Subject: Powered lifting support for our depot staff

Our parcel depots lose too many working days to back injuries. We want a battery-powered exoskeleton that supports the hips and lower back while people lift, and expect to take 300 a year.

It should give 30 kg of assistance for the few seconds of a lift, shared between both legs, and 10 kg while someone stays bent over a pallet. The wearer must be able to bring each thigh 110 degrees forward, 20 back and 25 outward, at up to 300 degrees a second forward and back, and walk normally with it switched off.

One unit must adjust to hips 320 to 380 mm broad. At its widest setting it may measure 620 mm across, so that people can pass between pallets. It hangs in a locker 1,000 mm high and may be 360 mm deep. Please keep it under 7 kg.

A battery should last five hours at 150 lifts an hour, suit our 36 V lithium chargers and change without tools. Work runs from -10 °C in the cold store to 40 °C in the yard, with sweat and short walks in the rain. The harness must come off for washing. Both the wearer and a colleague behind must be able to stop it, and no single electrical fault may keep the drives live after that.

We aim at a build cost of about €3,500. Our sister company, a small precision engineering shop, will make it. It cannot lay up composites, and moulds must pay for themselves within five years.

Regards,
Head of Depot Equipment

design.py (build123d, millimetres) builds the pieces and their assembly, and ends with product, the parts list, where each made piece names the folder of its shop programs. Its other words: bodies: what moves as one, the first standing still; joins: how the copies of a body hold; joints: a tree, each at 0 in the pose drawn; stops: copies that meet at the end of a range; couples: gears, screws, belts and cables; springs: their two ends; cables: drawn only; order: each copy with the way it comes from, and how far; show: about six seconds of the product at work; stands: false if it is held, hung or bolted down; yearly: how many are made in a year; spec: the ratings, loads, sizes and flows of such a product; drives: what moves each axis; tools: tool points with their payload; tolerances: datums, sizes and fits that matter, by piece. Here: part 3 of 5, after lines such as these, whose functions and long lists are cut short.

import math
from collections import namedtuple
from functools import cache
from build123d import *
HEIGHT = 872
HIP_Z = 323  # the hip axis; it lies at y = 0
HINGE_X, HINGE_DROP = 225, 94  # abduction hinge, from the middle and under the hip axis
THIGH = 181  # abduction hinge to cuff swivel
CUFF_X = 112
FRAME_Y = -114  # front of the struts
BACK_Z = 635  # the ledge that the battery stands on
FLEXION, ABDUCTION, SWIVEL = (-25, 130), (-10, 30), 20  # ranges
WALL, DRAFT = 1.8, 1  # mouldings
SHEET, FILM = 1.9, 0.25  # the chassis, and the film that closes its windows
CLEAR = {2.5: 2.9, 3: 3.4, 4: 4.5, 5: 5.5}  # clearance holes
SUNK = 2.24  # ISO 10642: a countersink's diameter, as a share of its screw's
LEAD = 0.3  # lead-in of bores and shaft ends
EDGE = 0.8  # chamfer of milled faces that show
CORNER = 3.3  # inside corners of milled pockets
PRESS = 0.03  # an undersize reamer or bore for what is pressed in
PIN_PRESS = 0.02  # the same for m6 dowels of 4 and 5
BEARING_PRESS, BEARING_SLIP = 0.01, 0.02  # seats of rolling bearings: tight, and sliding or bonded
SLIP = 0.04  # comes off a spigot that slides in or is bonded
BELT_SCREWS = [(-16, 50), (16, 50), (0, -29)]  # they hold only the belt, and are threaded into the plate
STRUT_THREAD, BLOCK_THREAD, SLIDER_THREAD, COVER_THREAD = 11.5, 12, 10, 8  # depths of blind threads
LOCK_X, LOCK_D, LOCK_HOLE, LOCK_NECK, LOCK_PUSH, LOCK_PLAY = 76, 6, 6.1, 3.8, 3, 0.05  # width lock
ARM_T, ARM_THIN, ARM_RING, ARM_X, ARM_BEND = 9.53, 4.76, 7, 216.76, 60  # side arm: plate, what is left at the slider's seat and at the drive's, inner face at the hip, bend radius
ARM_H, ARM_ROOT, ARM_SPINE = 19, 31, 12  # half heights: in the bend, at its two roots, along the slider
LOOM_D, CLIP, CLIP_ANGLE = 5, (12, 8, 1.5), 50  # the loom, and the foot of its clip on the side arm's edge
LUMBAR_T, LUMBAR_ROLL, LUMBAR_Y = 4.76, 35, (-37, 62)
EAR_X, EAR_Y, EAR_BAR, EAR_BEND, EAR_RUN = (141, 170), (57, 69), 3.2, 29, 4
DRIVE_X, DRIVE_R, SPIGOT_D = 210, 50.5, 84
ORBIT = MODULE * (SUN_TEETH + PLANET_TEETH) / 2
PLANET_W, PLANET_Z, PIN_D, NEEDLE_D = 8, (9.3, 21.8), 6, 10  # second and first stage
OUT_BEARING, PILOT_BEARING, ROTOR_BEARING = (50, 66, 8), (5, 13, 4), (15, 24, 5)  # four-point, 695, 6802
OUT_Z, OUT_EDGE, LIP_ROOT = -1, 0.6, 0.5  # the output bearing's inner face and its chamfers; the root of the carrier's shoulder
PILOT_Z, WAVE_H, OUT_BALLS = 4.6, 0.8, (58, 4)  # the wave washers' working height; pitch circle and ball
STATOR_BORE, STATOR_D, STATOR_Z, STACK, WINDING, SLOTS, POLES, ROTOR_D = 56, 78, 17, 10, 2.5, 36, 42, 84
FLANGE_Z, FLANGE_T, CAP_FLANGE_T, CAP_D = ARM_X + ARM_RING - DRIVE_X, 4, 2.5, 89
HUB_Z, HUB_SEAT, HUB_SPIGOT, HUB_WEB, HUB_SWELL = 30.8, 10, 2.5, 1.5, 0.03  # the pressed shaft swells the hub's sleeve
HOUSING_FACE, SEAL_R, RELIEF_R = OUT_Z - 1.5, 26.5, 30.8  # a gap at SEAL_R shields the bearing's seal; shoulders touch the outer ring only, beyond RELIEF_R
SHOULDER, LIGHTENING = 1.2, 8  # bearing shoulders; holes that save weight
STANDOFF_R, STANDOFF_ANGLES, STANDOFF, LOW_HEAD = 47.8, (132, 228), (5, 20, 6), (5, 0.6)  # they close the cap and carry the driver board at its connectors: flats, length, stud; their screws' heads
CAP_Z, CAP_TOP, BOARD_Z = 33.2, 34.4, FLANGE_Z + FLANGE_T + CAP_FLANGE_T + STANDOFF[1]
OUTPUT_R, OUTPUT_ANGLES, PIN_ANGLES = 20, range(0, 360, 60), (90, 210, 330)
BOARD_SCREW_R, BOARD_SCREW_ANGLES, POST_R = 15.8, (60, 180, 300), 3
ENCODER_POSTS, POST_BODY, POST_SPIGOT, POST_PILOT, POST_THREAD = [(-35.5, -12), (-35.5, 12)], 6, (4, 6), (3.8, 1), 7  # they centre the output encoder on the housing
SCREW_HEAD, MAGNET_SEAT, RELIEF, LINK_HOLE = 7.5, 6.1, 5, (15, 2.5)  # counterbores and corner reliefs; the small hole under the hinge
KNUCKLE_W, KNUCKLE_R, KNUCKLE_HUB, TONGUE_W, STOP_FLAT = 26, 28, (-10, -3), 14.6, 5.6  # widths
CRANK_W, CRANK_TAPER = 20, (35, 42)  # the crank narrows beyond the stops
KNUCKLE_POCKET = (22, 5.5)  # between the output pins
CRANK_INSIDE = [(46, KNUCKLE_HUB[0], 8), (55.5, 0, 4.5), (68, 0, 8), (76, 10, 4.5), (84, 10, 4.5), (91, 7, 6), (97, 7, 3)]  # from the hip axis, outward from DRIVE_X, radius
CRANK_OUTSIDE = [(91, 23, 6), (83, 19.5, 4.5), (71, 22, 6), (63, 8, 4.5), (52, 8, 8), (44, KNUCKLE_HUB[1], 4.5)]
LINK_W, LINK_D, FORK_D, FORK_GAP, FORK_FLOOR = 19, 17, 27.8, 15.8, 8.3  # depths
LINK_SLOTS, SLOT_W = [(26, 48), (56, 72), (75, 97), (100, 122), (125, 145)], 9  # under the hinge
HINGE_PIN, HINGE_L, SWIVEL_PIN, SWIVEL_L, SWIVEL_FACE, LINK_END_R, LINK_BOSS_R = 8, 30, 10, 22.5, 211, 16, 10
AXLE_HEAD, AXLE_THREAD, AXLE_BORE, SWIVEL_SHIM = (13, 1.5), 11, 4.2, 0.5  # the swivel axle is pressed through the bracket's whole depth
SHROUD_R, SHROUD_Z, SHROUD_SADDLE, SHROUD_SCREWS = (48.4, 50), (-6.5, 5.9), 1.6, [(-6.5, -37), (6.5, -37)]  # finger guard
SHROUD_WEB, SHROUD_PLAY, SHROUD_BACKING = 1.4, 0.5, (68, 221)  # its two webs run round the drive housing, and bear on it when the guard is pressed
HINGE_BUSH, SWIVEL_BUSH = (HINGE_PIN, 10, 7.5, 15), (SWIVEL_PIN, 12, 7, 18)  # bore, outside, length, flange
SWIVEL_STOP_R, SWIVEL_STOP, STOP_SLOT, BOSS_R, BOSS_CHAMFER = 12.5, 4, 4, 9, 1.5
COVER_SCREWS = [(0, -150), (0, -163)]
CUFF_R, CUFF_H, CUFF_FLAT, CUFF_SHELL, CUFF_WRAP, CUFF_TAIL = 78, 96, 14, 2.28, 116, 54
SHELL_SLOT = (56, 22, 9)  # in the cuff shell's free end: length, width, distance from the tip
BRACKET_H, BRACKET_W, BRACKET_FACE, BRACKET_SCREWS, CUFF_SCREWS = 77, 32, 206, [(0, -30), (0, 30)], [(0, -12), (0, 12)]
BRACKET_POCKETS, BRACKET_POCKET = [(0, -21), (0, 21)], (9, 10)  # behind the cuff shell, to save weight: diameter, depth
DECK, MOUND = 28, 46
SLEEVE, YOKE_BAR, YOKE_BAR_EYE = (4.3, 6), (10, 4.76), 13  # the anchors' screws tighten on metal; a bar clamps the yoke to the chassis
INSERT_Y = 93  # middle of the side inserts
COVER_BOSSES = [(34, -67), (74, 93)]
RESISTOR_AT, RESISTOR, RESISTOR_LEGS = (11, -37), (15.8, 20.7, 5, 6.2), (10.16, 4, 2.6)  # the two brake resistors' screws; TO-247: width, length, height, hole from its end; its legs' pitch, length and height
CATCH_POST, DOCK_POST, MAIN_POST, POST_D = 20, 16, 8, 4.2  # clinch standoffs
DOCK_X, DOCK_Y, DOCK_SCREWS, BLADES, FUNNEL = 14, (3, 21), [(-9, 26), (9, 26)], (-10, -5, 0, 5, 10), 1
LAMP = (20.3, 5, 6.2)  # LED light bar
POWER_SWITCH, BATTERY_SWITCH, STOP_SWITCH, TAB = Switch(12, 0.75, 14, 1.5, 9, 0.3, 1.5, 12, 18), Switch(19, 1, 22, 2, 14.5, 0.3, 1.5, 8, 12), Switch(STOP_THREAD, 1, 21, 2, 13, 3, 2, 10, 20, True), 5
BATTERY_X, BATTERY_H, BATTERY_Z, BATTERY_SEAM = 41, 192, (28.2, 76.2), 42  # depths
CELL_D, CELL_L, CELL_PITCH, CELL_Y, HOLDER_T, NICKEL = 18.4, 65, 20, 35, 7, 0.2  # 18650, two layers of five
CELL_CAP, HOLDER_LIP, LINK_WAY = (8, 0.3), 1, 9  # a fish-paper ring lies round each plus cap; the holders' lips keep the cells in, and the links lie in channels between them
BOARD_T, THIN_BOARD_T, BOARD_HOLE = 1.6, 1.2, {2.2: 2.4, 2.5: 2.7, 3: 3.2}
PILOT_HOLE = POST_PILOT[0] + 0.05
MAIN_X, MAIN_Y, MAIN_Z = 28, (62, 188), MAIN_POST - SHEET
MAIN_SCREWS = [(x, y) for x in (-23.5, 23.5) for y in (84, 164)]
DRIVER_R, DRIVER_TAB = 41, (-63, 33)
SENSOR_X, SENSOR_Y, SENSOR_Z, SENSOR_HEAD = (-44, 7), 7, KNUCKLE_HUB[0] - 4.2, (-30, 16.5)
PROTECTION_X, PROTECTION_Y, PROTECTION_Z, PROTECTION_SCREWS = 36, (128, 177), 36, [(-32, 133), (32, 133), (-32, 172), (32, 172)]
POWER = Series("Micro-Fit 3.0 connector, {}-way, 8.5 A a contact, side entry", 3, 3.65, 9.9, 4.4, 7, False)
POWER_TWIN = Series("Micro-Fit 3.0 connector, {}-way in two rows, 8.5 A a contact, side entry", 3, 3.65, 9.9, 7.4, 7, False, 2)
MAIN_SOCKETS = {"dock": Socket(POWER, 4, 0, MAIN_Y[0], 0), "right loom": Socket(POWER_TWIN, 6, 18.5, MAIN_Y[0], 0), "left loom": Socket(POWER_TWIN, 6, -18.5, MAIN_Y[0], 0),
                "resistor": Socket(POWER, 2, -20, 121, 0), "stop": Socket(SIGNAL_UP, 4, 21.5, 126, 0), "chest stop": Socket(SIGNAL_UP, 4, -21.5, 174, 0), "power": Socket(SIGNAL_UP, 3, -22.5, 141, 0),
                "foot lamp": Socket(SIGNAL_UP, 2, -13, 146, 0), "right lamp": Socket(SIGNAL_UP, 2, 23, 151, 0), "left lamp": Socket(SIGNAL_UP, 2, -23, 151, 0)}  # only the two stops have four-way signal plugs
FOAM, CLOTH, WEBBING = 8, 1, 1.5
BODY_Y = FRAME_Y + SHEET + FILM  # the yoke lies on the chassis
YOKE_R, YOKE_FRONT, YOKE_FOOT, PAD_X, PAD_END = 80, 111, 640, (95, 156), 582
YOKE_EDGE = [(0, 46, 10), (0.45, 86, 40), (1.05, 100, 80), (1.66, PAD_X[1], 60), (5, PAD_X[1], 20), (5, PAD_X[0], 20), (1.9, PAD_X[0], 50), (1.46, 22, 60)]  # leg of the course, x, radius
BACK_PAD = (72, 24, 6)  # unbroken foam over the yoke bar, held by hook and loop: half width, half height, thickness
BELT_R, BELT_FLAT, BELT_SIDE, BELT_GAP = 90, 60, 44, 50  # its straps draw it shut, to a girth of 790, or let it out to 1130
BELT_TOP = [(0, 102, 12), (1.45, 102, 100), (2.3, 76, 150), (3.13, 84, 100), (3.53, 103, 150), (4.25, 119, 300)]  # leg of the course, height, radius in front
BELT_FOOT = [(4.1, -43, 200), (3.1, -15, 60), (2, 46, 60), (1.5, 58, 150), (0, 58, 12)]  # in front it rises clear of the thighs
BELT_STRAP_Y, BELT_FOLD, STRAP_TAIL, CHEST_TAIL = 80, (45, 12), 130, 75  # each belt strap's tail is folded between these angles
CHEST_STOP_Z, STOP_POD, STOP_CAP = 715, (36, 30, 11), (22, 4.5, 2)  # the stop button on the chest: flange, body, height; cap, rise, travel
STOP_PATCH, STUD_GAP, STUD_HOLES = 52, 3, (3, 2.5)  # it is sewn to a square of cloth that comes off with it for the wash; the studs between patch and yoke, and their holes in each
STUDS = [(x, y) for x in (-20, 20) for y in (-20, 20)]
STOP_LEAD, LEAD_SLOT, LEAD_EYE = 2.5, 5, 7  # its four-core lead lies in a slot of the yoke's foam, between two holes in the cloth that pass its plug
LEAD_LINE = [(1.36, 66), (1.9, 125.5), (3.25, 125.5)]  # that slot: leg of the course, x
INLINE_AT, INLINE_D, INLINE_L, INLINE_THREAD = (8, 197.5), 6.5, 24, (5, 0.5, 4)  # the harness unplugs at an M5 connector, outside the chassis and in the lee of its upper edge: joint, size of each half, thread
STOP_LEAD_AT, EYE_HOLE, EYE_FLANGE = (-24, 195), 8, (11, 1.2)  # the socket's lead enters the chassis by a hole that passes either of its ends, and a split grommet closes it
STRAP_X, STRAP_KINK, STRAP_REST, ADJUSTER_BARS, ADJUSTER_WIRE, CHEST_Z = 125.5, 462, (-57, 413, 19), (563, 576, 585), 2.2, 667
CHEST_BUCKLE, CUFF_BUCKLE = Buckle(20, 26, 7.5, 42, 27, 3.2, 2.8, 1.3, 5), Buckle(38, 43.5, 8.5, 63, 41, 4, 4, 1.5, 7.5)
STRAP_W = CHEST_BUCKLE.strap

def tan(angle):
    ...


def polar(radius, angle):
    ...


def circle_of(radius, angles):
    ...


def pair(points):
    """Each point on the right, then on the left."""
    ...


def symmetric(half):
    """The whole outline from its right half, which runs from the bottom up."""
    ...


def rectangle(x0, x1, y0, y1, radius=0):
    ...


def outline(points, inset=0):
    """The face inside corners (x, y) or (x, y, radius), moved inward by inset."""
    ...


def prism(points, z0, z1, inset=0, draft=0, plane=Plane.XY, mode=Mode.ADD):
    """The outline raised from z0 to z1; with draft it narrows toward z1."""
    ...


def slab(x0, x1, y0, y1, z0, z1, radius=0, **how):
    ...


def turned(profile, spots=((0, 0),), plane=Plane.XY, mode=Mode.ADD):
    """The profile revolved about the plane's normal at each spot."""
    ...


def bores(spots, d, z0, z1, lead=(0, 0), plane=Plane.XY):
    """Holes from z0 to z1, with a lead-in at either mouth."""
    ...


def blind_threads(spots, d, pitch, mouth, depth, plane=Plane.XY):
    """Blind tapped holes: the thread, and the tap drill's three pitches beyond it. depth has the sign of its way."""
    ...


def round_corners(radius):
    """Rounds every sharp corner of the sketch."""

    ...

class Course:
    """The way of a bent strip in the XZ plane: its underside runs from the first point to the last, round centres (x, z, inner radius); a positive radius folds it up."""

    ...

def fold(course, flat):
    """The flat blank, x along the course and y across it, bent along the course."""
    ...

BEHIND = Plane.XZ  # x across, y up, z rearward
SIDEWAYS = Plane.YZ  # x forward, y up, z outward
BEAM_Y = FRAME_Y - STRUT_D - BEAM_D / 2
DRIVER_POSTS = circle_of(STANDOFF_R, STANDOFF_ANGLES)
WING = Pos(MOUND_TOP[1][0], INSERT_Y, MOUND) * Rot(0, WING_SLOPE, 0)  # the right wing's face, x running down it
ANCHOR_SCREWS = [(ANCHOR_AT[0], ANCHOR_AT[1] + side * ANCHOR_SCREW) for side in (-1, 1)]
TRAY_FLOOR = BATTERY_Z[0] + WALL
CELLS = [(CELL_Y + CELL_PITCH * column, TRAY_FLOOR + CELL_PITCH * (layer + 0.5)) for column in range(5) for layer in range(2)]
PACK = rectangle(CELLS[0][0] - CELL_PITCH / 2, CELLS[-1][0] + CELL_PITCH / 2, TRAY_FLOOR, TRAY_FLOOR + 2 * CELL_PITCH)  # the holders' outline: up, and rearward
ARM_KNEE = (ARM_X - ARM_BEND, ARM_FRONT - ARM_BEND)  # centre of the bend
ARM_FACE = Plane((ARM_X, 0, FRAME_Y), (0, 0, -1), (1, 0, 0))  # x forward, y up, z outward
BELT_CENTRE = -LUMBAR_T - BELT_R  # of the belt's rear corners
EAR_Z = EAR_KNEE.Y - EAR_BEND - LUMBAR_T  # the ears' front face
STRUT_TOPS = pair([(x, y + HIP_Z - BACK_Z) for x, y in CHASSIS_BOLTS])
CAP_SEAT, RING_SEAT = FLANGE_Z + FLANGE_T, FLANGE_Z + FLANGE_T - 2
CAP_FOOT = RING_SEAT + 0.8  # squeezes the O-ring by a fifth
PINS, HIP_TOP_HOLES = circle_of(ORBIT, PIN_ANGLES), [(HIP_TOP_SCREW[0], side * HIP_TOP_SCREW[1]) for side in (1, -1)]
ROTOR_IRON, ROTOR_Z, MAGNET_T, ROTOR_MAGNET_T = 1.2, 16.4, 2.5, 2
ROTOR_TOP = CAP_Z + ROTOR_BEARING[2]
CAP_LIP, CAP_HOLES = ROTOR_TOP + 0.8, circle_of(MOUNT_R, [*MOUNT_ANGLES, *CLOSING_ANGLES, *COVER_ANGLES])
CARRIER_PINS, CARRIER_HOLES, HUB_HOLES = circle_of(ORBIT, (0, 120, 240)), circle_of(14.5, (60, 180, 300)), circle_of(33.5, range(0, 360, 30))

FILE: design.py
def make_rotor_hub():
    spigot, top, sleeve = ROTOR_D / 2 - ROTOR_IRON - SLIP / 2, HUB_Z + HUB_WEB, (ROTOR_BEARING[0] - BEARING_SLIP - HUB_SWELL) / 2
    pocket, floor = HUB_SEAT / 2 + 0.1, ROTOR_TOP - MAGNET_T
    with BuildPart() as hub:
        turned([(HUB_SEAT / 2, HUB_Z, LEAD), (spigot - 1.5, HUB_Z), (spigot - 1.5, HUB_Z - HUB_SPIGOT), (spigot, HUB_Z - HUB_SPIGOT, LEAD), (spigot, HUB_Z), (ROTOR_D / 2, HUB_Z), (ROTOR_D / 2, top, LEAD),
                (sleeve + SHOULDER, top), (sleeve + SHOULDER, CAP_Z), (sleeve, CAP_Z), (sleeve, ROTOR_TOP, LEAD), (pocket, ROTOR_TOP, LEAD), (pocket, floor + 0.5), (HUB_SEAT / 2, floor)])
        bores(HUB_HOLES, LIGHTENING, HUB_Z, top)
    return hub.part


def make_motor_cap():
    wall, seat, flange, lip = CAP_D / 2, (ROTOR_BEARING[1] - BEARING_PRESS) / 2, CAP_SEAT + CAP_FLANGE_T, CAP_LIP
    posts = circle_of(BOARD_SCREW_R, BOARD_SCREW_ANGLES)
    with BuildPart() as cap:
        turned([(wall - 1.5, CAP_FOOT), (wall - SLIP / 2, CAP_FOOT, 0.2), (wall - SLIP / 2, CAP_SEAT), (DRIVE_R, CAP_SEAT, LEAD), (DRIVE_R, flange, LEAD), (wall, flange), (wall, CAP_TOP, 0.5), (0, CAP_TOP), (0, CAP_Z), (wall - 1.5, CAP_Z)])
        with BuildSketch(Plane.XY.offset(CAP_TOP)):
            Circle(seat + 2)
            with Locations(posts):
                Circle(POST_R)
            round_corners(CORNER)
        extrude(amount=lip - CAP_TOP)
        turned([(0, lip), (POST_R, lip), (POST_R, BOARD_Z), (0, BOARD_Z)], posts)
        turned([(0, CAP_Z), (seat + LEAD, CAP_Z), (seat, CAP_Z + LEAD), (seat, ROTOR_TOP), (seat - SHOULDER, ROTOR_TOP), (seat - SHOULDER, lip), (0, lip)], mode=Mode.SUBTRACT)
        bores(CAP_HOLES, CLEAR[3], CAP_SEAT, flange)
        bores(DRIVER_POSTS, CLEAR[2.5], CAP_SEAT, flange)
        bores(posts, 2.5, CAP_Z, BOARD_Z)
    return cap.part


# ================================================================ legs
HINGE_OUT = HINGE_X - DRIVE_X
KNUCKLE_SEAT = KNUCKLE_HUB[0] + 4.2  # of the output screws
SENSOR_MAGNET_Z = KNUCKLE_HUB[0] - 1
FORK_RELIEFS = pair([(FORK_GAP / 2 - RELIEF / 3, RELIEF / 3 - FORK_FLOOR)])
BUSH_FLANGE = 1
BOSS_FACE = SWIVEL_FACE - BUSH_FLANGE  # of the cuff bracket
SWIVEL_SEAT = BOSS_FACE + SWIVEL_L - WAVE_H - SWIVEL_SHIM - BUSH_FLANGE  # floor of the link's counterbore
SWIVEL_STOPS = pair([(SWIVEL_STOP_R, 0)])


def fork_floor(angle, along):
    """A point of the fork's floor with the link swung out by angle: from the hip axis, and outward."""
    (down, out), (up, on) = polar(FORK_FLOOR, angle), polar(along, angle + 90)
    return HINGE_DROP + down + up, HINGE_OUT + out + on


def make_knuckle():
    inward, outward = ABDUCTION
    nose = fork_floor(inward, FORK_FLOOR * tan((outward - inward) / 2))
    side = [(-KNUCKLE_R - 1, KNUCKLE_HUB[0]), *CRANK_INSIDE, fork_floor(inward, -STOP_FLAT), (*nose, 12), fork_floor(outward, STOP_FLAT), *CRANK_OUTSIDE, (-KNUCKLE_R - 1, KNUCKLE_HUB[1])]
    neck = HINGE_DROP - LINK_W / 2 - 1.5
    with BuildPart() as knuckle:
        with BuildSketch(Plane.XY.offset(KNUCKLE_HUB[0])):
            Circle(KNUCKLE_R)
            add(outline(symmetric([(TONGUE_W / 2, -HINGE_DROP - 20), (TONGUE_W / 2, -neck), (CRANK_W / 2, -neck + 6), (CRANK_W / 2, -CRANK_TAPER[1]), (KNUCKLE_W / 2, -CRANK_TAPER[0]), (KNUCKLE_W / 2, 0)])))
            round_corners(6.5)
        extrude(amount=40)
        prism([(-down, *rest) for down, *rest in side], -40, 40, plane=Plane.YZ, mode=Mode.INTERSECT)
        turned([(0, KNUCKLE_HUB[1]), (SEAL_R, KNUCKLE_HUB[1]), (SEAL_R, OUT_Z, LEAD), (0, OUT_Z)])  # clamps the output bearing's inner ring
        bores(circle_of(OUTPUT_R, OUTPUT_ANGLES), CLEAR[4], KNUCKLE_HUB[0], OUT_Z)
        bores(circle_of(OUTPUT_R, OUTPUT_ANGLES), SCREW_HEAD, KNUCKLE_HUB[0], KNUCKLE_SEAT)
        bores(PINS, PIN_D + PRESS, KNUCKLE_HUB[0], OUT_Z, (0, LEAD))
        bores([(0, 0)], KNUCKLE_POCKET[0], OUT_Z, OUT_Z - KNUCKLE_POCKET[1])
        bores(SHROUD_SCREWS, 3, *KNUCKLE_HUB)
        bores([(0, 0)], MAGNET_SEAT, KNUCKLE_HUB[0], SENSOR_MAGNET_Z + MAGNET_T)
        bores([(-HINGE_DROP, HINGE_OUT)], HINGE_PIN, -TONGUE_W / 2, TONGUE_W / 2, (LEAD, LEAD), Plane.YZ)
    return knuckle.part

def make_finger_guard():
    """A ring of channel section that turns with the knuckle and closes its slot in the hip cover."""
    (inner, outer), (low, high), face, half, shoe = SHROUD_R, SHROUD_Z, KNUCKLE_HUB[0], CRANK_W / 2, SPIGOT_D / 2 + SHROUD_PLAY
    with BuildPart() as guard:
        for z in (HOUSING_FACE + 0.5, high - SHROUD_WEB):
            turned([(shoe, z), (inner, z), (inner, z + SHROUD_WEB), (shoe, z + SHROUD_WEB)])
        slab(-half - 2.3, half + 2.3, -outer, 0, face, high, mode=Mode.SUBTRACT)
        turned([(inner, low), (outer, low), (outer, high), (inner, high)])
        slab(-half - 3, half + 3, 0.6 - inner, 5 - inner, face - SHROUD_SADDLE, high)
        slab(-half - 1.5, half + 1.5, 0.6 - inner, SHROUD_SCREWS[0][1] + 5, face - SHROUD_SADDLE, face, 3)
        slab(-half - 0.3, half + 0.3, -outer - 1, 0, face, high + 1, mode=Mode.SUBTRACT)
        bores(SHROUD_SCREWS, CLEAR[3], face - SHROUD_SADDLE, face)
    return guard.part


def make_thigh_link():
    half, end = LINK_W / 2, -THIGH - LINK_END_R
    with BuildPart() as link:
        with BuildSketch(Plane.YZ):
            add(outline(symmetric([(LINK_D / 2, -THIGH), (LINK_D / 2, -23), (FORK_D / 2, -14), (FORK_D / 2, 30)])))
            with Locations((0, -THIGH)):
                Circle(LINK_END_R)
            round_corners(8)
        extrude(amount=half, both=True)
        prism(symmetric([(half, end - 1), (half, half, half)]), -20, 20, plane=BEHIND, mode=Mode.INTERSECT)
        turned([(0, -half), (LINK_BOSS_R, -half), (LINK_BOSS_R, SWIVEL_FACE - HINGE_X), (0, SWIVEL_FACE - HINGE_X)], [(0, -THIGH)], SIDEWAYS)
        slab(-FORK_GAP / 2, FORK_GAP / 2, -FORK_FLOOR, 20, -half, half, plane=SIDEWAYS, mode=Mode.SUBTRACT)
        bores(FORK_RELIEFS, RELIEF, -half, half, plane=SIDEWAYS)
        with BuildSketch(BEHIND):
            for top, foot in LINK_SLOTS:
                with Locations((0, -(top + foot) / 2)):
                    SlotOverall(foot - top, SLOT_W, rotation=90)
            with Locations((0, -LINK_HOLE[0])):
                Circle(LINK_HOLE[1] / 2)
        extrude(amount=FORK_D, both=True, mode=Mode.SUBTRACT)
        bores([(0, 0)], HINGE_BUSH[1], -FORK_D / 2, FORK_D / 2, (LEAD, LEAD), BEHIND)
        bores([(0, -THIGH)], SWIVEL_BUSH[1], SWIVEL_FACE - HINGE_X, SWIVEL_SEAT - HINGE_X, (LEAD, 0), SIDEWAYS)
        bores([(0, -THIGH)], SWIVEL_BUSH[3] + 1, SWIVEL_SEAT - HINGE_X, half, plane=SIDEWAYS)
        swing, width = SWIVEL - math.degrees(0.2 / SWIVEL_STOP_R), SWIVEL_STOP + 0.4
        for middle in (0, 180):  # the swivel's two stop pins run in these slots
            start = SIDEWAYS.location * Pos(0, -THIGH) * Rot(0, 0, middle - swing)
            add(start * Solid.revolve(Plane.XZ * outline(rectangle(SWIVEL_STOP_R - width / 2, SWIVEL_STOP_R + width / 2, -half, STOP_SLOT - half)), 2 * swing, Axis.Z), mode=Mode.SUBTRACT)
            bores(circle_of(SWIVEL_STOP_R, (0, 2 * swing)), width, -half, STOP_SLOT - half, plane=Plane(start))
        blind_threads(COVER_SCREWS, 3, 0.5, half, -COVER_THREAD, SIDEWAYS)
    return link.part


SHELL_R = CUFF_R + WEBBING  # the cuff shell's inner face, from the cuff's centre
BRACKET_BACK = CUFF_X + SHELL_R + CUFF_SHELL


def make_cuff_bracket():
    thick, boss = BRACKET_FACE - BRACKET_BACK, BOSS_FACE - BRACKET_BACK
    with BuildPart() as bracket:
        prism(symmetric([(6, -BRACKET_H / 2, 4), (8, -20, 20), (BRACKET_W / 2, -6, 8), (BRACKET_W / 2, 6, 8), (8, 20, 20), (6, BRACKET_H / 2, 4)]), 0, thick)
        chamfer(bracket.edges().group_by(Axis.Z)[-1], EDGE)
        turned([(0, thick), (BOSS_R, thick), (BOSS_R, boss, BOSS_CHAMFER), (0, boss)])
        bores([(0, 0)], AXLE_HEAD[0] + 0.5, 0, AXLE_HEAD[1])
        bores([(0, 0)], SWIVEL_PIN, AXLE_HEAD[1], boss, (LEAD, 0))
        bores(BRACKET_SCREWS + CUFF_SCREWS, 4, 0, thick)
        bores(BRACKET_POCKETS, BRACKET_POCKET[0], 0, BRACKET_POCKET[1])
        bores(SWIVEL_STOPS, SWIVEL_STOP - PIN_PRESS, 0, thick, (0, LEAD))
    return bracket.part


AXLE_FOOT, AXLE_SEAT = 0.1, BOSS_FACE - BRACKET_BACK
AXLE_END = AXLE_SEAT + SWIVEL_L


def make_swivel_axle():
    (head, height), seat, journal = AXLE_HEAD, (SWIVEL_PIN + PRESS) / 2, (SWIVEL_PIN - SLIP) / 2
    with BuildPart() as axle:
        turned([(0, AXLE_FOOT), (head / 2, AXLE_FOOT), (head / 2, height), (seat, height), (seat, AXLE_SEAT - 0.5), (journal, AXLE_SEAT), (journal, AXLE_END, LEAD), (0, AXLE_END)])
        bores([(0, 0)], AXLE_BORE, AXLE_FOOT, AXLE_END)
        bores([(0, 0)], 5, AXLE_END - AXLE_THREAD, AXLE_END)
    return axle.part


def round_cuff(radius, angle, end=-1):
    """The point at angle from the outer side, round the cuff's front (-1) or rear (1) end."""
    x, z = polar(radius, angle)
    return x, end * (CUFF_FLAT + z)


SHELL_END = Vector(round_cuff(SHELL_R, CUFF_WRAP)) + Vector(polar(8, -90 - CUFF_WRAP))
SHELL_COURSE = Course(CUFF_SHELL, (SHELL_R, BRACKET_W / 2), (0, -CUFF_FLAT, -SHELL_R), (SHELL_END.X, SHELL_END.Y))


def cuff_shell_blank():
    with BuildSketch() as blank:
        half = [(0, BRACKET_H / 2, 8), (SHELL_COURSE.along(1.1), BRACKET_H / 2, 60), (SHELL_COURSE.along(1.6), 22, 80), (SHELL_COURSE.length, 20, 7)]
        add(outline([(s, -y, r) for s, y, r in half] + half[::-1]))
        with Locations([(BRACKET_W / 2, y) for _, y in BRACKET_SCREWS + CUFF_SCREWS]):
            Circle(CLEAR[4] / 2, mode=Mode.SUBTRACT)
        with Locations((SHELL_COURSE.length - SHELL_SLOT[2] - SHELL_SLOT[0] / 2, 0)):
            SlotOverall(*SHELL_SLOT[:2], mode=Mode.SUBTRACT)
    return blank.face()


def make_cuff_shell():
    with BuildPart() as shell:
        fold(SHELL_COURSE, cuff_shell_blank())
    return shell.part


# ================================================================ cloth, foam and webbing: each is a flat blank bent along its course
Blank = namedtuple("Blank", "course edge holes slots", defaults=[()])  # holes: (distance along the course, across, diameter)
HEAD_HOLE = 10  # round a screw's head


def flat_face(blank):
    with BuildSketch() as flat:
        add(outline(blank.edge))
        for s, y, d in blank.holes:
            with Locations((s, y)):
                Circle(d / 2, mode=Mode.SUBTRACT)
        for slot in blank.slots:
            add(outline(slot), mode=Mode.SUBTRACT)
    return flat.face()


def soft(blank):
    with BuildPart() as part:
        fold(blank.course, flat_face(blank))
    return part.part


def strip(course, width, holes=(), radius=0):
    return Blank(course, rectangle(0, course.length, -width / 2, width / 2, radius), holes)


def stop_lead_line(course):
    """The chest stop's lead in the yoke's flat: over the right shoulder."""
    return [(course.along(place), -x) for place, x in LEAD_LINE]


def yoke_blank(under, thickness):
    """x forward, z up; the layer whose outer face lies so far under the yoke's."""
    r, top, up = YOKE_R - under - thickness, HEIGHT - YOKE_R, BACK_Z - YOKE_FOOT
    rear, front = BODY_Y + YOKE_R, YOKE_FRONT - YOKE_R
    course = Course(thickness, (rear - r, YOKE_FOOT), (rear, top, -r), (front, top, -r), (front + r, PAD_END))
    half = [(course.along(place), x, radius) for place, x, radius in YOKE_EDGE]
    edge, lead = [(s, -x, radius) for s, x, radius in half] + half[::-1], stop_lead_line(course)
    studs = [(course.legs[4].begin + top - CHEST_STOP_Z + y, x - STRAP_X, HEAD_HOLE if under else STUD_HOLES[1]) for x, y in STUDS]
    holes = studs + [(up + y, x, HEAD_HOLE) for x, y in STRUT_TOPS] + [(up + y, x, HEAD_HOLE if under else CLEAR[3]) for x, y in pair(COVER_BOSSES[1:])]
    if not under:
        return Blank(course, edge, holes + [(up + y, x, CLEAR[4]) for x, y in pair(ANCHOR_SCREWS[:1])] + [(*lead[0], LEAD_EYE), (*lead[-1], LEAD_EYE)])
    (x, y), bar, w = ANCHOR_SCREWS[0], YOKE_BAR_EYE / 2 + 0.5, LEAD_SLOT / 2
    line, end, inner = [(lead[0][0] - w, lead[0][1] + w, 1), *((*spot, 40) for spot in lead[1:-1])], lead[-1][0], YOKE_EDGE.index((5, PAD_X[0], 20)) + 1
    edge[inner:inner] = [(end + w, -PAD_X[0], 2), (end + w, -STRAP_X - w, 2), *((s, y - w, radius) for s, y, radius in line[::-1]),  # the lead's slot is open to the pad's inner edge
                         *((s, y + w, radius) for s, y, radius in line), (end - w, w - STRAP_X, 2), (end - w, -PAD_X[0], 2)]
    return Blank(course, edge, holes, [rectangle(up + y - bar, up + y + bar, -x - bar, x + bar, 5)])


def back_pad_blank():
    """x forward, z up; it lies on the yoke's foam and follows it into the bend."""
    (width, height, thickness), centre = BACK_PAD, Vector(BODY_Y + YOKE_R, HEIGHT - YOKE_R)
    r, foot = YOKE_R - CLOTH - FOAM - thickness, BACK_Z + ANCHOR_SCREWS[0][1] - height
    angle = math.degrees((foot + 2 * height - centre.Y - 10) / r)
    end = centre + Vector(polar(r, 180 - angle)) + Vector(polar(10, 90 - angle))
    return strip(Course(thickness, (centre.X - r, foot), (centre.X, centre.Y, -r), (end.X, end.Y)), 2 * width, radius=8)


BELT_FRONT = BELT_CENTRE - BELT_SIDE  # centre of the belt's front corners


def belt_blank(under, thickness):
    """In the waist frame; it opens in front, under the buckle."""
    r = BELT_R - under - thickness
    course = Course(thickness, *symmetric([(-BELT_GAP / 2, BELT_FRONT - r), (-BELT_FLAT, BELT_FRONT, -r), (-BELT_FLAT, BELT_CENTRE, -r)]))
    half = [(course.along(place), y, radius) for place, y, radius in BELT_TOP + BELT_FOOT]
    far = [(course.length - s, y, radius) for s, y, radius in half]
    top = len(BELT_TOP)
    edge = half[:top] + far[:top][::-1] + far[top:][::-1] + half[top:]
    return Blank(course, edge, [(course.along(4.5) + x, y, HEAD_HOLE if under else CLEAR[4]) for x, y in BELT_SCREWS])


def belt_strap_blank():
    """Sewn on the belt's front corner, it turns round the buckle's bar; its tail is folded back on itself."""
    (reach, hook), (far, near), corner = bar_hook(CUFF_BUCKLE), BELT_FOLD, (BELT_FLAT, BELT_FRONT)
    tail, back = BELT_R + WEBBING + 0.1, BELT_R + 2 * WEBBING + 0.2
    beside = lambda radius, angle, run: tuple(Vector(corner) + Vector(polar(radius, angle - 90)) + Vector(polar(run, angle)))[:2]
    points = [beside(BELT_R, far, 2), (*corner, -BELT_R), (reach, BELT_FRONT - BELT_R - WEBBING - hook, hook), (*corner, tail), (*beside(tail + 2 * WEBBING, far, 2), -WEBBING), (*corner, -back), beside(back, near, -2)]
    return strip(Course(WEBBING, *points), CUFF_BUCKLE.strap)


def cuff_blank(under, thickness):
    """x outward, y up, z rearward; it opens on the inner side, under the buckle."""
    r = CUFF_R - under - thickness
    course = Course(thickness, (-r, 0.5), (0, CUFF_FLAT, -r), (0, -CUFF_FLAT, -r), (-r, -0.5))
    holes = [(course.length / 2, y, HEAD_HOLE if under else CLEAR[4]) for _, y in CUFF_SCREWS] + [(course.length / 2, y, HEAD_HOLE) for _, y in BRACKET_SCREWS]
    return strip(course, CUFF_H, holes, 6)


def bar_hook(buckle):
    """From a buckle's middle to the middle of its strap bars, and the radius on which the webbing turns round them."""
    return (buckle.length - buckle.bar) / 2, math.hypot(buckle.bar / 2, 0.25 * buckle.thick)


def cuff_strap_blank():
    reach, hook = bar_hook(CUFF_BUCKLE)
    tail, bar = CUFF_R + WEBBING + 0.1, -CUFF_R - CUFF_BUCKLE.thick / 2
    rear, front = (Vector(round_cuff(tail + WEBBING, 180 - CUFF_TAIL, end)) + Vector(polar(2, end * (90 - CUFF_TAIL))) for end in (1, -1))
    course = Course(WEBBING, (rear.X, rear.Y), (0, CUFF_FLAT, tail), (bar, reach, hook), (0, CUFF_FLAT, -CUFF_R), (0, -CUFF_FLAT, -CUFF_R), (bar, -reach, hook), (0, -CUFF_FLAT, tail), (front.X, front.Y))
    return strip(course, CUFF_BUCKLE.strap, [(course.length / 2, y, CLEAR[4]) for _, y in CUFF_SCREWS])


def chest_strap_blank():
    """x across, y up, z rearward from the pads' front face."""
    reach, hook = bar_hook(CHEST_BUCKLE)
    bar = -WEBBING - hook
    return strip(Course(WEBBING, (PAD_X[0] + 30, 0), (reach, bar, hook), (reach + CHEST_TAIL, -2 * WEBBING - 0.15)), STRAP_W)


HOOK = ADJUSTER_WIRE / math.sqrt(2)
ADJUSTER_Y = YOKE_FRONT + WEBBING + HOOK


def adjuster_tab_blank():
    """x forward, z up."""
    top = ADJUSTER_BARS[2]
    return strip(Course(WEBBING, (YOKE_FRONT, top + 34), (ADJUSTER_Y, top, HOOK), (YOKE_FRONT + 2 * WEBBING + 0.1, top + 28)), STRAP_W)


def lower_strap_blank(side):
    """x forward, z up; it turns round the adjuster's middle bar, pinches its own tail on the lower bar, and runs under the arm and over the belt's rim to the lumbar plate's ear."""
    (low, middle, _), hook = ADJUSTER_BARS, math.hypot(LUMBAR_T, EAR_BAR) / 2
    ear = (FRAME_Y - EAR_Z - LUMBAR_T / 2, HIP_Z + EAR_Y[1] - EAR_BAR / 2)
    loaded = [(ADJUSTER_Y, low, -HOOK - WEBBING - 0.1), STRAP_REST, (*ear, hook), (ear[0] + 6.5, ear[1] + 14)]
    pull = Course(WEBBING, (ADJUSTER_Y + 5, middle), *loaded)
    tail = pull.spot(pull.along(2) + STRAP_TAIL, lift=-0.1)
    course = Course(WEBBING, (tail.X, tail.Z), (ADJUSTER_Y, low, HOOK), (ADJUSTER_Y, middle, -HOOK), *loaded)
    foot = (EAR_X[0] + EAR_X[1] - EAR_BAR) / 2
    kink, straight = course.along(6 + (low - STRAP_KINK) / (low - course.legs[7].z)), course.along(8.5)
    line = [(0, STRAP_X, 0), (kink, STRAP_X, 60), (straight, foot, 20), (course.length, foot, 0)]
    return Blank(course, [(s, -side * x - STRAP_W / 2, r) for s, x, r in line] + [(s, -side * x + STRAP_W / 2, r) for s, x, r in line[::-1]], [])


def make_yoke():
    return soft(yoke_blank(0, CLOTH))


def make_stop_patch():
    half = STOP_PATCH / 2
    with BuildPart() as patch:
        slab(-half, half, -half, half, 0, CLOTH, 6)
        bores(STUDS, STUD_HOLES[0], 0, CLOTH)
    return patch.part


def make_yoke_pad():
    return soft(yoke_blank(CLOTH, FOAM))


def make_back_pad():
    return soft(back_pad_blank())


def make_belt():
    return soft(belt_blank(0, CLOTH))


def make_belt_pad():
    return soft(belt_blank(CLOTH, FOAM))


def make_belt_strap():
    return soft(belt_strap_blank())


def make_cuff_cover():
    return soft(cuff_blank(0, CLOTH))


def make_cuff_pad():
    return soft(cuff_blank(CLOTH, FOAM))


def make_cuff_strap():
    return soft(cuff_strap_blank())


def make_chest_strap():
    return soft(chest_strap_blank())


def make_adjuster_tab():
    return soft(adjuster_tab_blank())


def make_right_lower_strap():
    return soft(lower_strap_blank(1))


def make_left_lower_strap():
    return soft(lower_strap_blank(-1))


# ================================================================ circuit boards
def bare_board(edge, screws, hole, thickness=BOARD_T, pegs=(), peg=0):
    with BuildPart() as board:
        prism(edge, 0, thickness)
        bores(screws, hole, 0, thickness)
        if pegs:
            bores(pegs, peg, 0, thickness)
    return board.part


MAIN_EDGE = rectangle(-MAIN_X, MAIN_X, *MAIN_Y, 2)
DRIVER_EDGE = [(x, way * y, radius) for way in (-1, 1) for x, y, radius in [(*DRIVER_TAB, 1), (-38.6, DRIVER_TAB[1], 3), (-29.8, DRIVER_R, 6), (DRIVER_R, DRIVER_R, DRIVER_R)][::-way]]
DRIVER_SCREWS = circle_of(BOARD_SCREW_R, BOARD_SCREW_ANGLES)
SENSOR_EDGE = [(x, way * y, radius) for way in (-1, 1) for x, y, radius in [(SENSOR_X[0], SENSOR_HEAD[1], 3), (*SENSOR_HEAD, 3), (SENSOR_HEAD[0] + 8, SENSOR_Y, 6), (SENSOR_X[1], SENSOR_Y, 2)][::-way]]
PEG_DEPTH, PEGS = 4.6, {(POWER, 2): (0,), (POWER, 4): (-2.35, 2.35), (POWER_TWIN, 6): (0,)}  # the Micro-Fit sockets' pegs, behind their mouths; those on the driver board are surface-mounted
MAIN_PEGS = [(s.x + x, s.y + PEG_DEPTH) for s in MAIN_SOCKETS.values() for x in PEGS.get(s[:2], ())]
PROTECTION_EDGE = rectangle(-PROTECTION_X, PROTECTION_X, *PROTECTION_Y, 2)


def make_main_board():
    return bare_board(MAIN_EDGE, MAIN_SCREWS, BOARD_HOLE[3], pegs=MAIN_PEGS, peg=3)


def make_driver_board():
    return bare_board(DRIVER_EDGE, DRIVER_SCREWS + DRIVER_POSTS, BOARD_HOLE[2.5])


def make_encoder_board():
    return bare_board(SENSOR_EDGE, ENCODER_POSTS, PILOT_HOLE, THIN_BOARD_T)


def make_protection_board():
    return bare_board(PROTECTION_EDGE, PROTECTION_SCREWS, BOARD_HOLE[2.2])


# ================================================================ bought parts
CAP_HEADS = {3: (5.5, 3, 2.5), 4: (7, 4, 3), 5: (8.5, 5, 4)}  # ISO 4762: head, height, key
BUTTON_HEADS = {3: (5.7, 1.65, 2), 4: (7.6, 2.2, 2.5), 5: (9.5, 2.75, 3)}  # ISO 7380
PAN_HEADS = {2.2: (4.2, 1.8), 2.5: (5, 2.1)}
NUT_H = 3  # of the push buttons
WASHERS = {3: (3.2, 7, 0.5), 4: (4.3, 9, 0.8), 6: (6.4, 12, 1.6)}  # ISO 7089
LARGE_WASHER = (5.3, 15, 1)  # ISO 7093
NUTS = {3: (5.5, 2.4, 0), 6: (10, 5.2, 1.8)}  # ISO 4032 and 10511: across flats, height, the nylon insert's collar


def hexagon_socket(key, top, depth):
    add(Solid.extrude(Pos(0, 0, top) * Face(Wire.make_polygon(circle_of(key / math.sqrt(3), range(0, 360, 60)))), (0, 0, -depth)), mode=Mode.SUBTRACT)


def shank(d, length):
    return [(0, -length), (d / 2, -length, 0.1 * d), (d / 2, 0)]


@cache
def make_cap_screw(d, length):
    head, height, key = CAP_HEADS[d]
    with BuildPart() as screw:
        turned([*shank(d, length), (head / 2, 0), (head / 2, height, 0.1 * d), (0, height)])
        hexagon_socket(key, height, 0.55 * height)
    return screw.part


@cache
def make_button_screw(d, length):
    head, height, key = BUTTON_HEADS[d]
    with BuildPart() as screw:
        turned([*shank(d, length), (head / 2, 0), (head / 2, 0.2 * height), (0.42 * head, 0.65 * height), (0.27 * head, height), (0, height)])
        hexagon_socket(key, height, 0.7 * height)
    return screw.part


@cache
def make_countersunk_screw(d, length):
    rim = SUNK * d / 2
    with BuildPart() as screw:
        turned([*shank(d, length)[:2], (d / 2, d / 2 - rim), (rim - 0.3, -0.3), (rim - 0.3, 0), (0, 0)])
        hexagon_socket(BUTTON_HEADS[d][2], 0, 0.45 * d)
    return screw.part


def make_flanged_screw():  # ISO 7380-2, M4 x 35
    head, height, key = BUTTON_HEADS[4]
    with BuildPart() as screw:
        turned([*shank(4, 35), (4.7, 0), (4.7, 0.8, 0.2), (head / 2, 0.8), (0.4 * head, 0.75 * height), (0.27 * head, height), (0, height)])
        hexagon_socket(key, height, 0.7 * height)
    return screw.part


def make_low_screw():  # M2.5 x 5
    head, height = LOW_HEAD
    with BuildPart() as screw:
        turned([*shank(2.5, 5), (head / 2, 0), (head / 2, height, 0.2), (0, height)])
        hexagon_socket(1.3, height, 1.2)
    return screw.part


def make_driver_standoff():  # M2.5
    flats, length, stud = STANDOFF
    with BuildPart() as standoff:
        prism(circle_of(flats / math.sqrt(3), range(0, 360, 60)), 0, length)
        turned([*shank(2.5, stud), (0, 0)])
        bores([(0, 0)], 2.5, length - 5, length)
    return standoff.part


@cache
def make_pan_screw(d, length):
    head, height = PAN_HEADS[d]
    with BuildPart() as screw:
        turned([*shank(d, length), (head / 2, 0), (head / 2, height, 0.4 * height), (0, height)])
        for x, y in ((0.25 * head, 0.25), (0.25, 0.25 * head)):
            slab(-x, x, -y, y, 0.4 * height, height, mode=Mode.SUBTRACT)
    return screw.part


@cache
def make_ring(bore, outside, height, start=0):
    """A washer, shim, sleeve, insert, standoff or bearing ring; without a bore a magnet."""
    with BuildPart() as ring:
        turned([(bore / 2, start), (outside / 2, start), (outside / 2, start + height), (bore / 2, start + height)])
    return ring.part


@cache
def make_dowel(d, length):
    with BuildPart() as dowel:
        turned([(0, 0), (d / 2, 0, LEAD), (d / 2, length, LEAD), (0, length)])
    return dowel.part


@cache
def make_flanged_bush(bore, outside, length, flange):
    with BuildPart() as bush:
        turned([(bore / 2, BUSH_FLANGE, LEAD), (flange / 2, BUSH_FLANGE), (flange / 2, 0), (outside / 2, 0), (outside / 2, BUSH_FLANGE - length, 0.5), (bore / 2, BUSH_FLANGE - length)])
    return bush.part


def make_shoulder_screw():  # ISO 7379, 8 x 30, M6
    r = HINGE_PIN / 2 - 0.015
    with BuildPart() as screw:
        turned([(0, -11), (3, -11, 0.6), (3, -2.6), (2.3, -2), (2.3, 0), (r, 0, 0.2), (r, HINGE_L), (6.5, HINGE_L), (6.5, HINGE_L + 5.5, 0.5), (0, HINGE_L + 5.5)])
        hexagon_socket(4, HINGE_L + 5.5, 3.3)
    return screw.part


@cache
def make_nut(d):
    flats, height, collar = NUTS[d]
    with BuildPart() as nut:
        prism(circle_of(flats / math.sqrt(3), range(0, 360, 60)), 0, height)
        if collar:
            turned([(0, height), (0.47 * flats, height), (0.47 * flats, height + collar, 0.7), (0, height + collar)])
        bores([(0, 0)], d, 0, height + collar)
    return nut.part


SPRING_PIN_D = 4  # nominal diameter: that of the drilled hole
SPRING_PIN_L = 24  # length
SPRING_PIN_WALL = 0.8  # wall thickness
SPRING_PIN_CHAMFER = 0.75  # length of the tapered ends
SPRING_PIN_SLOT = 0.48  # slot width, fitted


def make_spring_pin_pin():
    with BuildPart() as pin:
        with Locations((0, 0, -SPRING_PIN_L / 2)):
            Cylinder(SPRING_PIN_D / 2, SPRING_PIN_L)
            chamfer(pin.edges().filter_by(GeomType.CIRCLE), SPRING_PIN_CHAMFER, 0.5 * SPRING_PIN_WALL)
            Cylinder(SPRING_PIN_D / 2 - SPRING_PIN_WALL, SPRING_PIN_L, mode=Mode.SUBTRACT)
        with Locations((0, -SPRING_PIN_D / 2, -SPRING_PIN_L / 2)):
            Box(SPRING_PIN_SLOT, SPRING_PIN_D, SPRING_PIN_L, mode=Mode.SUBTRACT)
    return pin.part


@cache
def make_bearing_ring(size, inner, pitch=None, ball=None):
    """One ring of a ball bearing; the four-point bearing shows its groove."""
    bore, outside, width = size
    split = bore + (outside - bore) * 0.325
    low, high = (bore, pitch - 0.6 * ball if ball else split) if inner else (pitch + 0.6 * ball if ball else split, outside)
    edge = [OUT_EDGE if ball else LEAD]
    with BuildPart() as ring:
        turned([(low / 2, 0, *edge * inner), (high / 2, 0, *edge * (not inner)), (high / 2, width, *edge * (not inner)), (low / 2, width, *edge * inner)])
        if ball:
            with Locations((0, 0, width / 2)):
                Torus(pitch / 2, 0.52 * ball, mode=Mode.SUBTRACT)
    return ring.part


def make_bearing_balls(width, pitch, ball, count):
    with BuildPart() as balls:
        add(make_ring(pitch - 0.35 * ball, pitch + 0.35 * ball, 0.8 * ball, width / 2 - 0.2 * ball))
        with Locations((0, 0, width / 2)), PolarLocations(pitch / 2, count):
            Sphere(ball / 2)
    return balls.part


def make_needle_cup():  # HK0608
    bore, outside, half = PIN_D / 2 + 0.3, NEEDLE_D / 2, PLANET_W / 2
    with BuildPart() as cup:
        turned([(bore, -half), (outside, -half, 0.2), (outside, half, 0.2), (bore, half), (bore, half - 0.5), (outside - 0.5, half - 0.5), (outside - 0.5, 0.5 - half), (bore, 0.5 - half)])
    return cup.part


def make_needles():
    with BuildPart() as needles:
        add(make_ring(PIN_D + 0.9, PIN_D + 2.2, PLANET_W - 1.2, 0.6 - PLANET_W / 2))
        turned([(0, -2.9), (0.74, -2.9), (0.74, 2.9), (0, 2.9)], circle_of(PIN_D / 2 + 0.75, range(0, 360, 30)))
    return needles.part


def make_motor_stator():
    yoke, tip = STATOR_BORE / 2 + 2.5, STATOR_D / 2
    with BuildPart() as stator:
        add(make_ring(STATOR_BORE, STATOR_D, STACK))
        with Locations((0, 0, STACK / 2)):
            with PolarLocations((yoke + tip + 1) / 2, SLOTS, 180 / SLOTS):
                Box(tip + 1 - yoke, 1.2, STACK, mode=Mode.SUBTRACT)
            with PolarLocations((yoke + tip - 1) / 2, SLOTS):  # a coil on each tooth
                Box(tip - 1.4 - yoke, 4.4, STACK + 2 * WINDING)
    return stator.part


def make_motor_rotor():
    iron, inside = ROTOR_D - 2 * ROTOR_IRON, STATOR_D / 2 + 0.4
    with BuildPart() as rotor:
        add(make_ring(iron, ROTOR_D, HUB_Z - ROTOR_Z))
        with Locations((0, 0, STATOR_Z - ROTOR_Z + STACK / 2)), PolarLocations(inside + 0.8, POLES):
            Box(1.6, 5, STACK)
    return rotor.part


def make_o_ring():
    with BuildPart() as ring:
        Torus(CAP_D / 2 - 0.5, 0.5)
    return ring.part


def make_button_body(size):
    with BuildPart() as body:
        turned([(0, -size.depth), (size.barrel / 2 - 1, -size.depth), (size.barrel / 2 - 1, -size.thread), (size.barrel / 2, -size.thread), (size.barrel / 2, 0), (size.head / 2, 0), (size.head / 2, size.height, 0.7),
                (size.button / 2 + 0.1, size.height), (size.button / 2 + 0.1, size.height - 2.5 - size.travel), (0, size.height - 2.5 - size.travel)])
        if size.potted:
            turned([(0, -size.depth - TAB), (size.barrel / 2 - 2, -size.depth - TAB, 1), (size.barrel / 2 - 2, -size.depth), (0, -size.depth)])
        else:
            for x in (-2.5, 2.5):
                slab(x - 0.25, x + 0.25, -1.1, 1.1, -size.depth - TAB, -size.depth)
    return body.part


def make_button_cap(size):
    top = size.height + size.rise
    with BuildPart() as cap:
        turned([(0, size.height - 2.5), (size.button / 2, size.height - 2.5), (size.button / 2, top), (0, top)])
        fillet(cap.edges().sort_by(Axis.Z)[-1], 0.9 * size.rise)
    return cap.part


def make_button_nut(size):
    with BuildPart() as nut:
        prism(circle_of(size.head / math.sqrt(3), range(0, 360, 60)), -WALL - NUT_H, -WALL)
        bores([(0, 0)], size.barrel, -WALL - NUT_H, -WALL)
    return nut.part


def make_stop_pod():
    (flange, body, height), (cap, _, travel) = STOP_POD, STOP_CAP
    with BuildPart() as pod:
        turned([(0, 0), (flange / 2, 0), (flange / 2, 1.2), (body / 2, 1.2), (body / 2, height, 1.5), (cap / 2 + 0.1, height), (cap / 2 + 0.1, height - 2 - travel), (0, height - 2 - travel)])
    return pod.part


# a press stud's four parts, from the yoke's front face: cap and socket are riveted through the patch, ball and post through the yoke
STUD_CAP = ((0, STUD_GAP - 0.6), (1.5, STUD_GAP - 0.6), (1.5, STUD_GAP + CLOTH), (5, STUD_GAP + CLOTH), (5, STUD_GAP + CLOTH + 1, 0.4), (0, STUD_GAP + CLOTH + 1))
STUD_SOCKET = ((2, 0.8), (5, 0.8), (5, STUD_GAP), (1.5, STUD_GAP), (1.5, STUD_GAP - 0.6), (2, STUD_GAP - 0.6))
STUD_BALL = ((1.25, 0), (4.5, 0), (4.5, 0.7), (2, 0.7), (2, 2.2), (1.25, 2.2))
STUD_POST = ((0, -CLOTH - 0.7), (4.5, -CLOTH - 0.7), (4.5, -CLOTH), (1.25, -CLOTH), (1.25, 2.2), (0, 2.2))


@cache
def make_stud_part(profile):
    with BuildPart() as part:
        turned(profile)
    return part.part


def make_stop_cap():
    height, (cap, rise, _) = STOP_POD[2], STOP_CAP
    with BuildPart() as button:
        turned([(0, height - 2), (cap / 2, height - 2), (cap / 2, height + rise), (0, height + rise)])
        fillet(button.edges().sort_by(Axis.Z)[-1], 0.5 * rise)
    return button.part


@cache
def make_brake_resistor():  # TO-247; its two legs point along +y
    (width, length, height, hole), (pitch, leg, z) = RESISTOR, RESISTOR_LEGS
    with BuildPart() as resistor:
        slab(-width / 2, width / 2, -hole, length - hole, 0, height)
        for x in (-pitch / 2, pitch / 2):
            slab(x - 0.7, x + 0.7, length - hole, length - hole + leg, z - 0.3, z + 0.3)
        bores([(0, 0)], CLEAR[3], 0, height)
    return resistor.part


@cache
def make_light_bar():
    with BuildPart() as bar:
        slab(-LAMP[0] / 2, LAMP[0] / 2, -LAMP[1] / 2, LAMP[1] / 2, -LAMP[2], 0)
    return bar.part


def make_led():
    with BuildPart() as led:
        turned([(0, 0), (2.9, 0), (2.9, 1), (2.5, 1), (2.5, 8.6), (0, 8.6)])
        fillet(led.edges().sort_by(Axis.Z)[-1], 2.4)
        for x in (-1.25, 1.25):
            slab(x - 0.25, x + 0.25, -0.25, 0.25, -4, 0)
    return led.part


@cache
def make_connector(series, ways):
    """A board's socket with its keyed plug in it."""
    half = (series.pitch * ways / series.rows + series.margin) / 2
    with BuildPart() as connector:
        if series.upright:
            slab(-half, half, -series.depth / 2, series.depth / 2, 0, series.height)
            slab(-half + 0.8, half - 0.8, 0.4 - series.depth / 2, series.depth / 2 - 0.4, series.height, series.height + series.reach)
        else:
            slab(-half, half, 0, series.depth, 0, series.height)
            slab(-half + 0.8, half - 0.8, -series.reach, 0, 0.3, series.height - 0.3)
    return connector.part


DOCK_Z, DOCK_BASE, BLADE_TOP = DOCK_POST - SHEET, 3, DECK + 7


def make_battery_dock():
    with BuildPart() as dock:
        slab(-DOCK_X, DOCK_X, DOCK_Y[0], DOCK_SCREWS[0][1] + 4, DOCK_Z, DOCK_Z + DOCK_BASE, 1)
        slab(-DOCK_X, DOCK_X, *DOCK_Y, DOCK_Z, DECK, 1)
        for x in BLADES:
            prism([(x + dx, y) for dx, y in symmetric([(0.4, DOCK_Y[0] + 2), (0.4, DOCK_Y[1] - 3.5), (0.1, DOCK_Y[1] - 2)])], DECK, BLADE_TOP)
        bores(DOCK_SCREWS, CLEAR[3], DOCK_Z, DOCK_Z + DOCK_BASE)
    return dock.part


def make_battery_socket():
    with BuildPart() as socket:
        slab(-DOCK_X, DOCK_X, 0, DOCK_Y[1], BATTERY_Z[0], BATTERY_SEAM)
        slab(-DOCK_X - 2, DOCK_X + 2, WALL + 0.8, DOCK_Y[1] + 2.5, TRAY_FLOOR, TRAY_FLOOR + 1.5)
        for x in BLADES:
            prism([(x + dx, y) for dx, y in symmetric([(0.45 + FUNNEL, 0), (0.45, 3 * FUNNEL), (0.45, DOCK_Y[1] - 1)])], BATTERY_Z[0], BLADE_TOP + 0.5, mode=Mode.SUBTRACT)  # the funnels find the blades from anywhere in the channel's play
    return socket.part

def make_cell():  # its plus cap points along +z
    (cap, rise), r, end = CELL_CAP, CELL_D / 2, CELL_L / 2
    with BuildPart() as cell:
        turned([(0, -end), (r, -end), (r, end - rise), (cap / 2, end - rise), (cap / 2, end), (0, end)])
    return cell.part


def make_cell_holder():
    (low, front, _), _, (high, rear, _), _ = PACK
    with BuildPart() as holder:
        prism(PACK, -HOLDER_T, HOLDER_LIP)
        bores(CELLS, CELL_D, -HOLDER_T, 0)
        for y, _ in CELLS[::2]:
            slab(y - LINK_WAY / 2, y + LINK_WAY / 2, front, rear, 0, HOLDER_LIP, mode=Mode.SUBTRACT)
        for _, z in CELLS[:2]:
            slab(low, high, z - LINK_WAY / 2, z + LINK_WAY / 2, 0, HOLDER_LIP, mode=Mode.SUBTRACT)
    return holder.part


@cache
def make_plate(length, width, thickness):
    """A nickel or foam strip, a membrane or a thermistor's bead."""
    with BuildPart() as plate:
        slab(-length / 2, length / 2, -width / 2, width / 2, 0, thickness, min(width / 4, 1))
    return plate.part


def buckle_half(size, way, length):
    """The part of a side-release buckle that shows: full at the joint, thinner toward its strap bar."""
    end = way * length
    prism([(0, 0), (0.2 * end, 0), (end, 0.28 * size.thick), (end, 0.72 * size.thick), (0.2 * end, size.thick), (0, size.thick)], -size.width / 2, size.width / 2, plane=BEHIND)
    slab(-size.socket, size.length - size.socket, -size.width / 2, size.width / 2, 0, size.thick, 2, mode=Mode.INTERSECT)
    slab(end - way * size.bar, end - way * (size.bar + size.slot), -size.strap / 2 - 0.5, size.strap / 2 + 0.5, 0, size.thick, mode=Mode.SUBTRACT)


def make_buckle_socket(size):
    deep, half = size.socket - 1.6 * size.bar - size.slot, size.width / 2
    with BuildPart() as socket:
        buckle_half(size, -1, size.socket)
        slab(-deep, 0, -0.84 * half, 0.84 * half, 0.28 * size.thick, 0.72 * size.thick, mode=Mode.SUBTRACT)
        slab(-deep + 2, -size.mouth, -half, half, 0.28 * size.thick, 0.72 * size.thick, mode=Mode.SUBTRACT)
        bores([(-(deep + size.mouth) / 2, side * 1.15 * half) for side in (1, -1)], 0.8 * (deep - size.mouth), 0, size.thick)
    return socket.part


def make_buckle_plug(size):
    tip, half = size.socket - 1.6 * size.bar - size.slot - 3, size.width / 2
    with BuildPart() as plug:
        buckle_half(size, 1, size.length - size.socket)
        for side in (1, -1):
            prong = [(1, 0.64), (1, 0.82), (-size.mouth - 0.2, 0.82), (-size.mouth - 0.2, 1), (-0.7 * tip, 0.94), (-tip, 0.64)]
            prism([(x, side * y * half) for x, y in prong], 0.3 * size.thick, 0.7 * size.thick)
        slab(-0.84 * tip, 1, -0.12 * half, 0.12 * half, 0.3 * size.thick, 0.7 * size.thick)
    return plug.part


def make_adjuster():
    half, wire = STRAP_W / 2 + 1, ADJUSTER_WIRE / 2
    with BuildPart() as adjuster:
        slab(-half - 2.5, half + 2.5, ADJUSTER_BARS[0] - wire, ADJUSTER_BARS[-1] + wire, -wire, wire, 2, plane=BEHIND)
        for low, high in zip(ADJUSTER_BARS, ADJUSTER_BARS[1:]):
            slab(-half, half, low + wire, high - wire, -wire, wire, 1, plane=BEHIND, mode=Mode.SUBTRACT)
    return adjuster.part


def make_chassis_grommet():
    bore, groove, flange, lip = STOP_LEAD / 2 + 0.1, EYE_HOLE / 2 + 0.1, EYE_FLANGE[0] / 2, EYE_FLANGE[1]
    with BuildPart() as grommet:
        turned([(bore, -SHEET - lip, 0.3), (flange, -SHEET - lip, 0.5), (flange, -SHEET), (groove, -SHEET), (groove, 0), (flange, 0), (flange, lip, 0.5), (bore, lip, 0.3)])
    return grommet.part


def make_clip(d):
    length, width, foot = CLIP
    middle = [(0, foot + 0.5 + d / 2)]
    with BuildPart() as clip:
        slab(-length / 2, length / 2, -width / 2, width / 2, 0, foot, 1)
        turned([(0, -4), (d / 2 + 1.2, -4), (d / 2 + 1.2, 4), (0, 4)], middle, Plane.YZ)
        bores(middle, d, -4, 4, plane=Plane.YZ)
    return clip.part


def inline_half(way):
    """The moulded body of a connector's half, from the joint to its cable's sleeve."""
    r, sleeve = INLINE_D / 2, STOP_LEAD / 2 + 0.5
    turned([(0, 0), (r, 0, LEAD), (r, way * (INLINE_L - 6)), (sleeve, way * INLINE_L), (0, way * INLINE_L)])


def make_inline_socket():
    d, _, length = INLINE_THREAD
    with BuildPart() as socket:
        inline_half(-1)
        bores([(0, 0)], d, 0, -length - 1)
    return socket.part


def make_inline_plug():
    d, _, length = INLINE_THREAD
    with BuildPart() as plug:
        inline_half(1)
        turned([*shank(d, length), (0, 0)])
    return plug.part


def make_strap_tab():
    inside, half = CUFF_R + 2 * WEBBING + 0.1, CUFF_BUCKLE.strap / 2
    with BuildPart() as tab:
        add(Solid.revolve(Plane.XZ * outline(rectangle(inside, inside + 2, -half, half)), 18, Axis.Z))
        add(Rot(0, 0, 2) * Solid.revolve(Plane.XZ * outline(rectangle(inside + 1.2, inside + 3, 2.5 - half, half - 2.5)), 14, Axis.Z), mode=Mode.SUBTRACT)
    return tab.part


# ================================================================ places: right copies first, then left
def rearward(x, y, z):
    return Plane((x, y, z), (1, 0, 0), (0, -1, 0)).location


def on_covers(spots, z, turn=Location()):
    """Places on the right hip's covers, then on the left's, which are their mirror image."""
    return [cover * Pos(x, side * y, z) * turn for cover, side in zip(COVERS, (1, -1)) for x, y in spots]


def at(frames, spots, z=0, turn=Location()):
    return [frame * Pos(*spot, z) * turn for frame in frames for spot in spots]


MIDDLE, FLIP, HALF_TURN, QUARTER = [(0, 0)], Rot(180, 0, 0), Rot(0, 0, 180), Rot(0, 0, 90)
SIDES = (Location(), HALF_TURN)
HIP, WAIST, BACK = Pos(0, 0, HIP_Z), rearward(0, FRAME_Y, HIP_Z), rearward(0, FRAME_Y, BACK_Z)
ARMS = [WAIST * side for side in SIDES]
DRIVES = [arm * ARM_FACE.offset(DRIVE_X - ARM_X).location for arm in ARMS]
OUTPUTS = [HIP * side * SIDEWAYS.offset(DRIVE_X).location for side in SIDES]
LINKS = [side * Pos(HINGE_X, 0, HIP_Z - HINGE_DROP) for side in SIDES]
CUFF_Z = HIP_Z - HINGE_DROP - THIGH
CUFFS = [rearward(0, 0, CUFF_Z) * side * Pos(CUFF_X, 0, 0) for side in SIDES]
BRACKETS = [cuff * Plane((BRACKET_BACK - CUFF_X, 0, 0), (0, 0, -1), (1, 0, 0)).location for cuff in CUFFS]
LINK_SIDES = [link * SIDEWAYS.location for link in LINKS]
COVERS = [HIP * Plane((0, 0, 0), (0, 1, 0), (side, 0, 0)).location for side in (1, -1)]  # x forward, z outward
CLIP_AT = Pos(ARM_KNEE[0], ARM_H, ARM_KNEE[1]) * Rot(0, CLIP_ANGLE, 0) * Pos(0, 0, ARM_BEND + ARM_T / 2) * Rot(-90, 0, 0)  # x runs along the bend
HOUSING_BACK = [HIP * BEHIND.location]
LOCKS = at([HIP], pair([(LOCK_X, BEAM_Y)]))
WINGS = [BACK * Pos(0, INSERT_Y) * side * Pos(0, -INSERT_Y) * WING for side in SIDES]
CHEST = rearward(0, YOKE_FRONT, CHEST_Z)
ACROSS = BACK * Plane.YZ.location  # x up, y rearward, z to the right
PLANETS = [output * Rot(0, 0, angle) * Pos(ORBIT, 0, z) for output in OUTPUTS for z in PLANET_Z for angle in PIN_ANGLES]
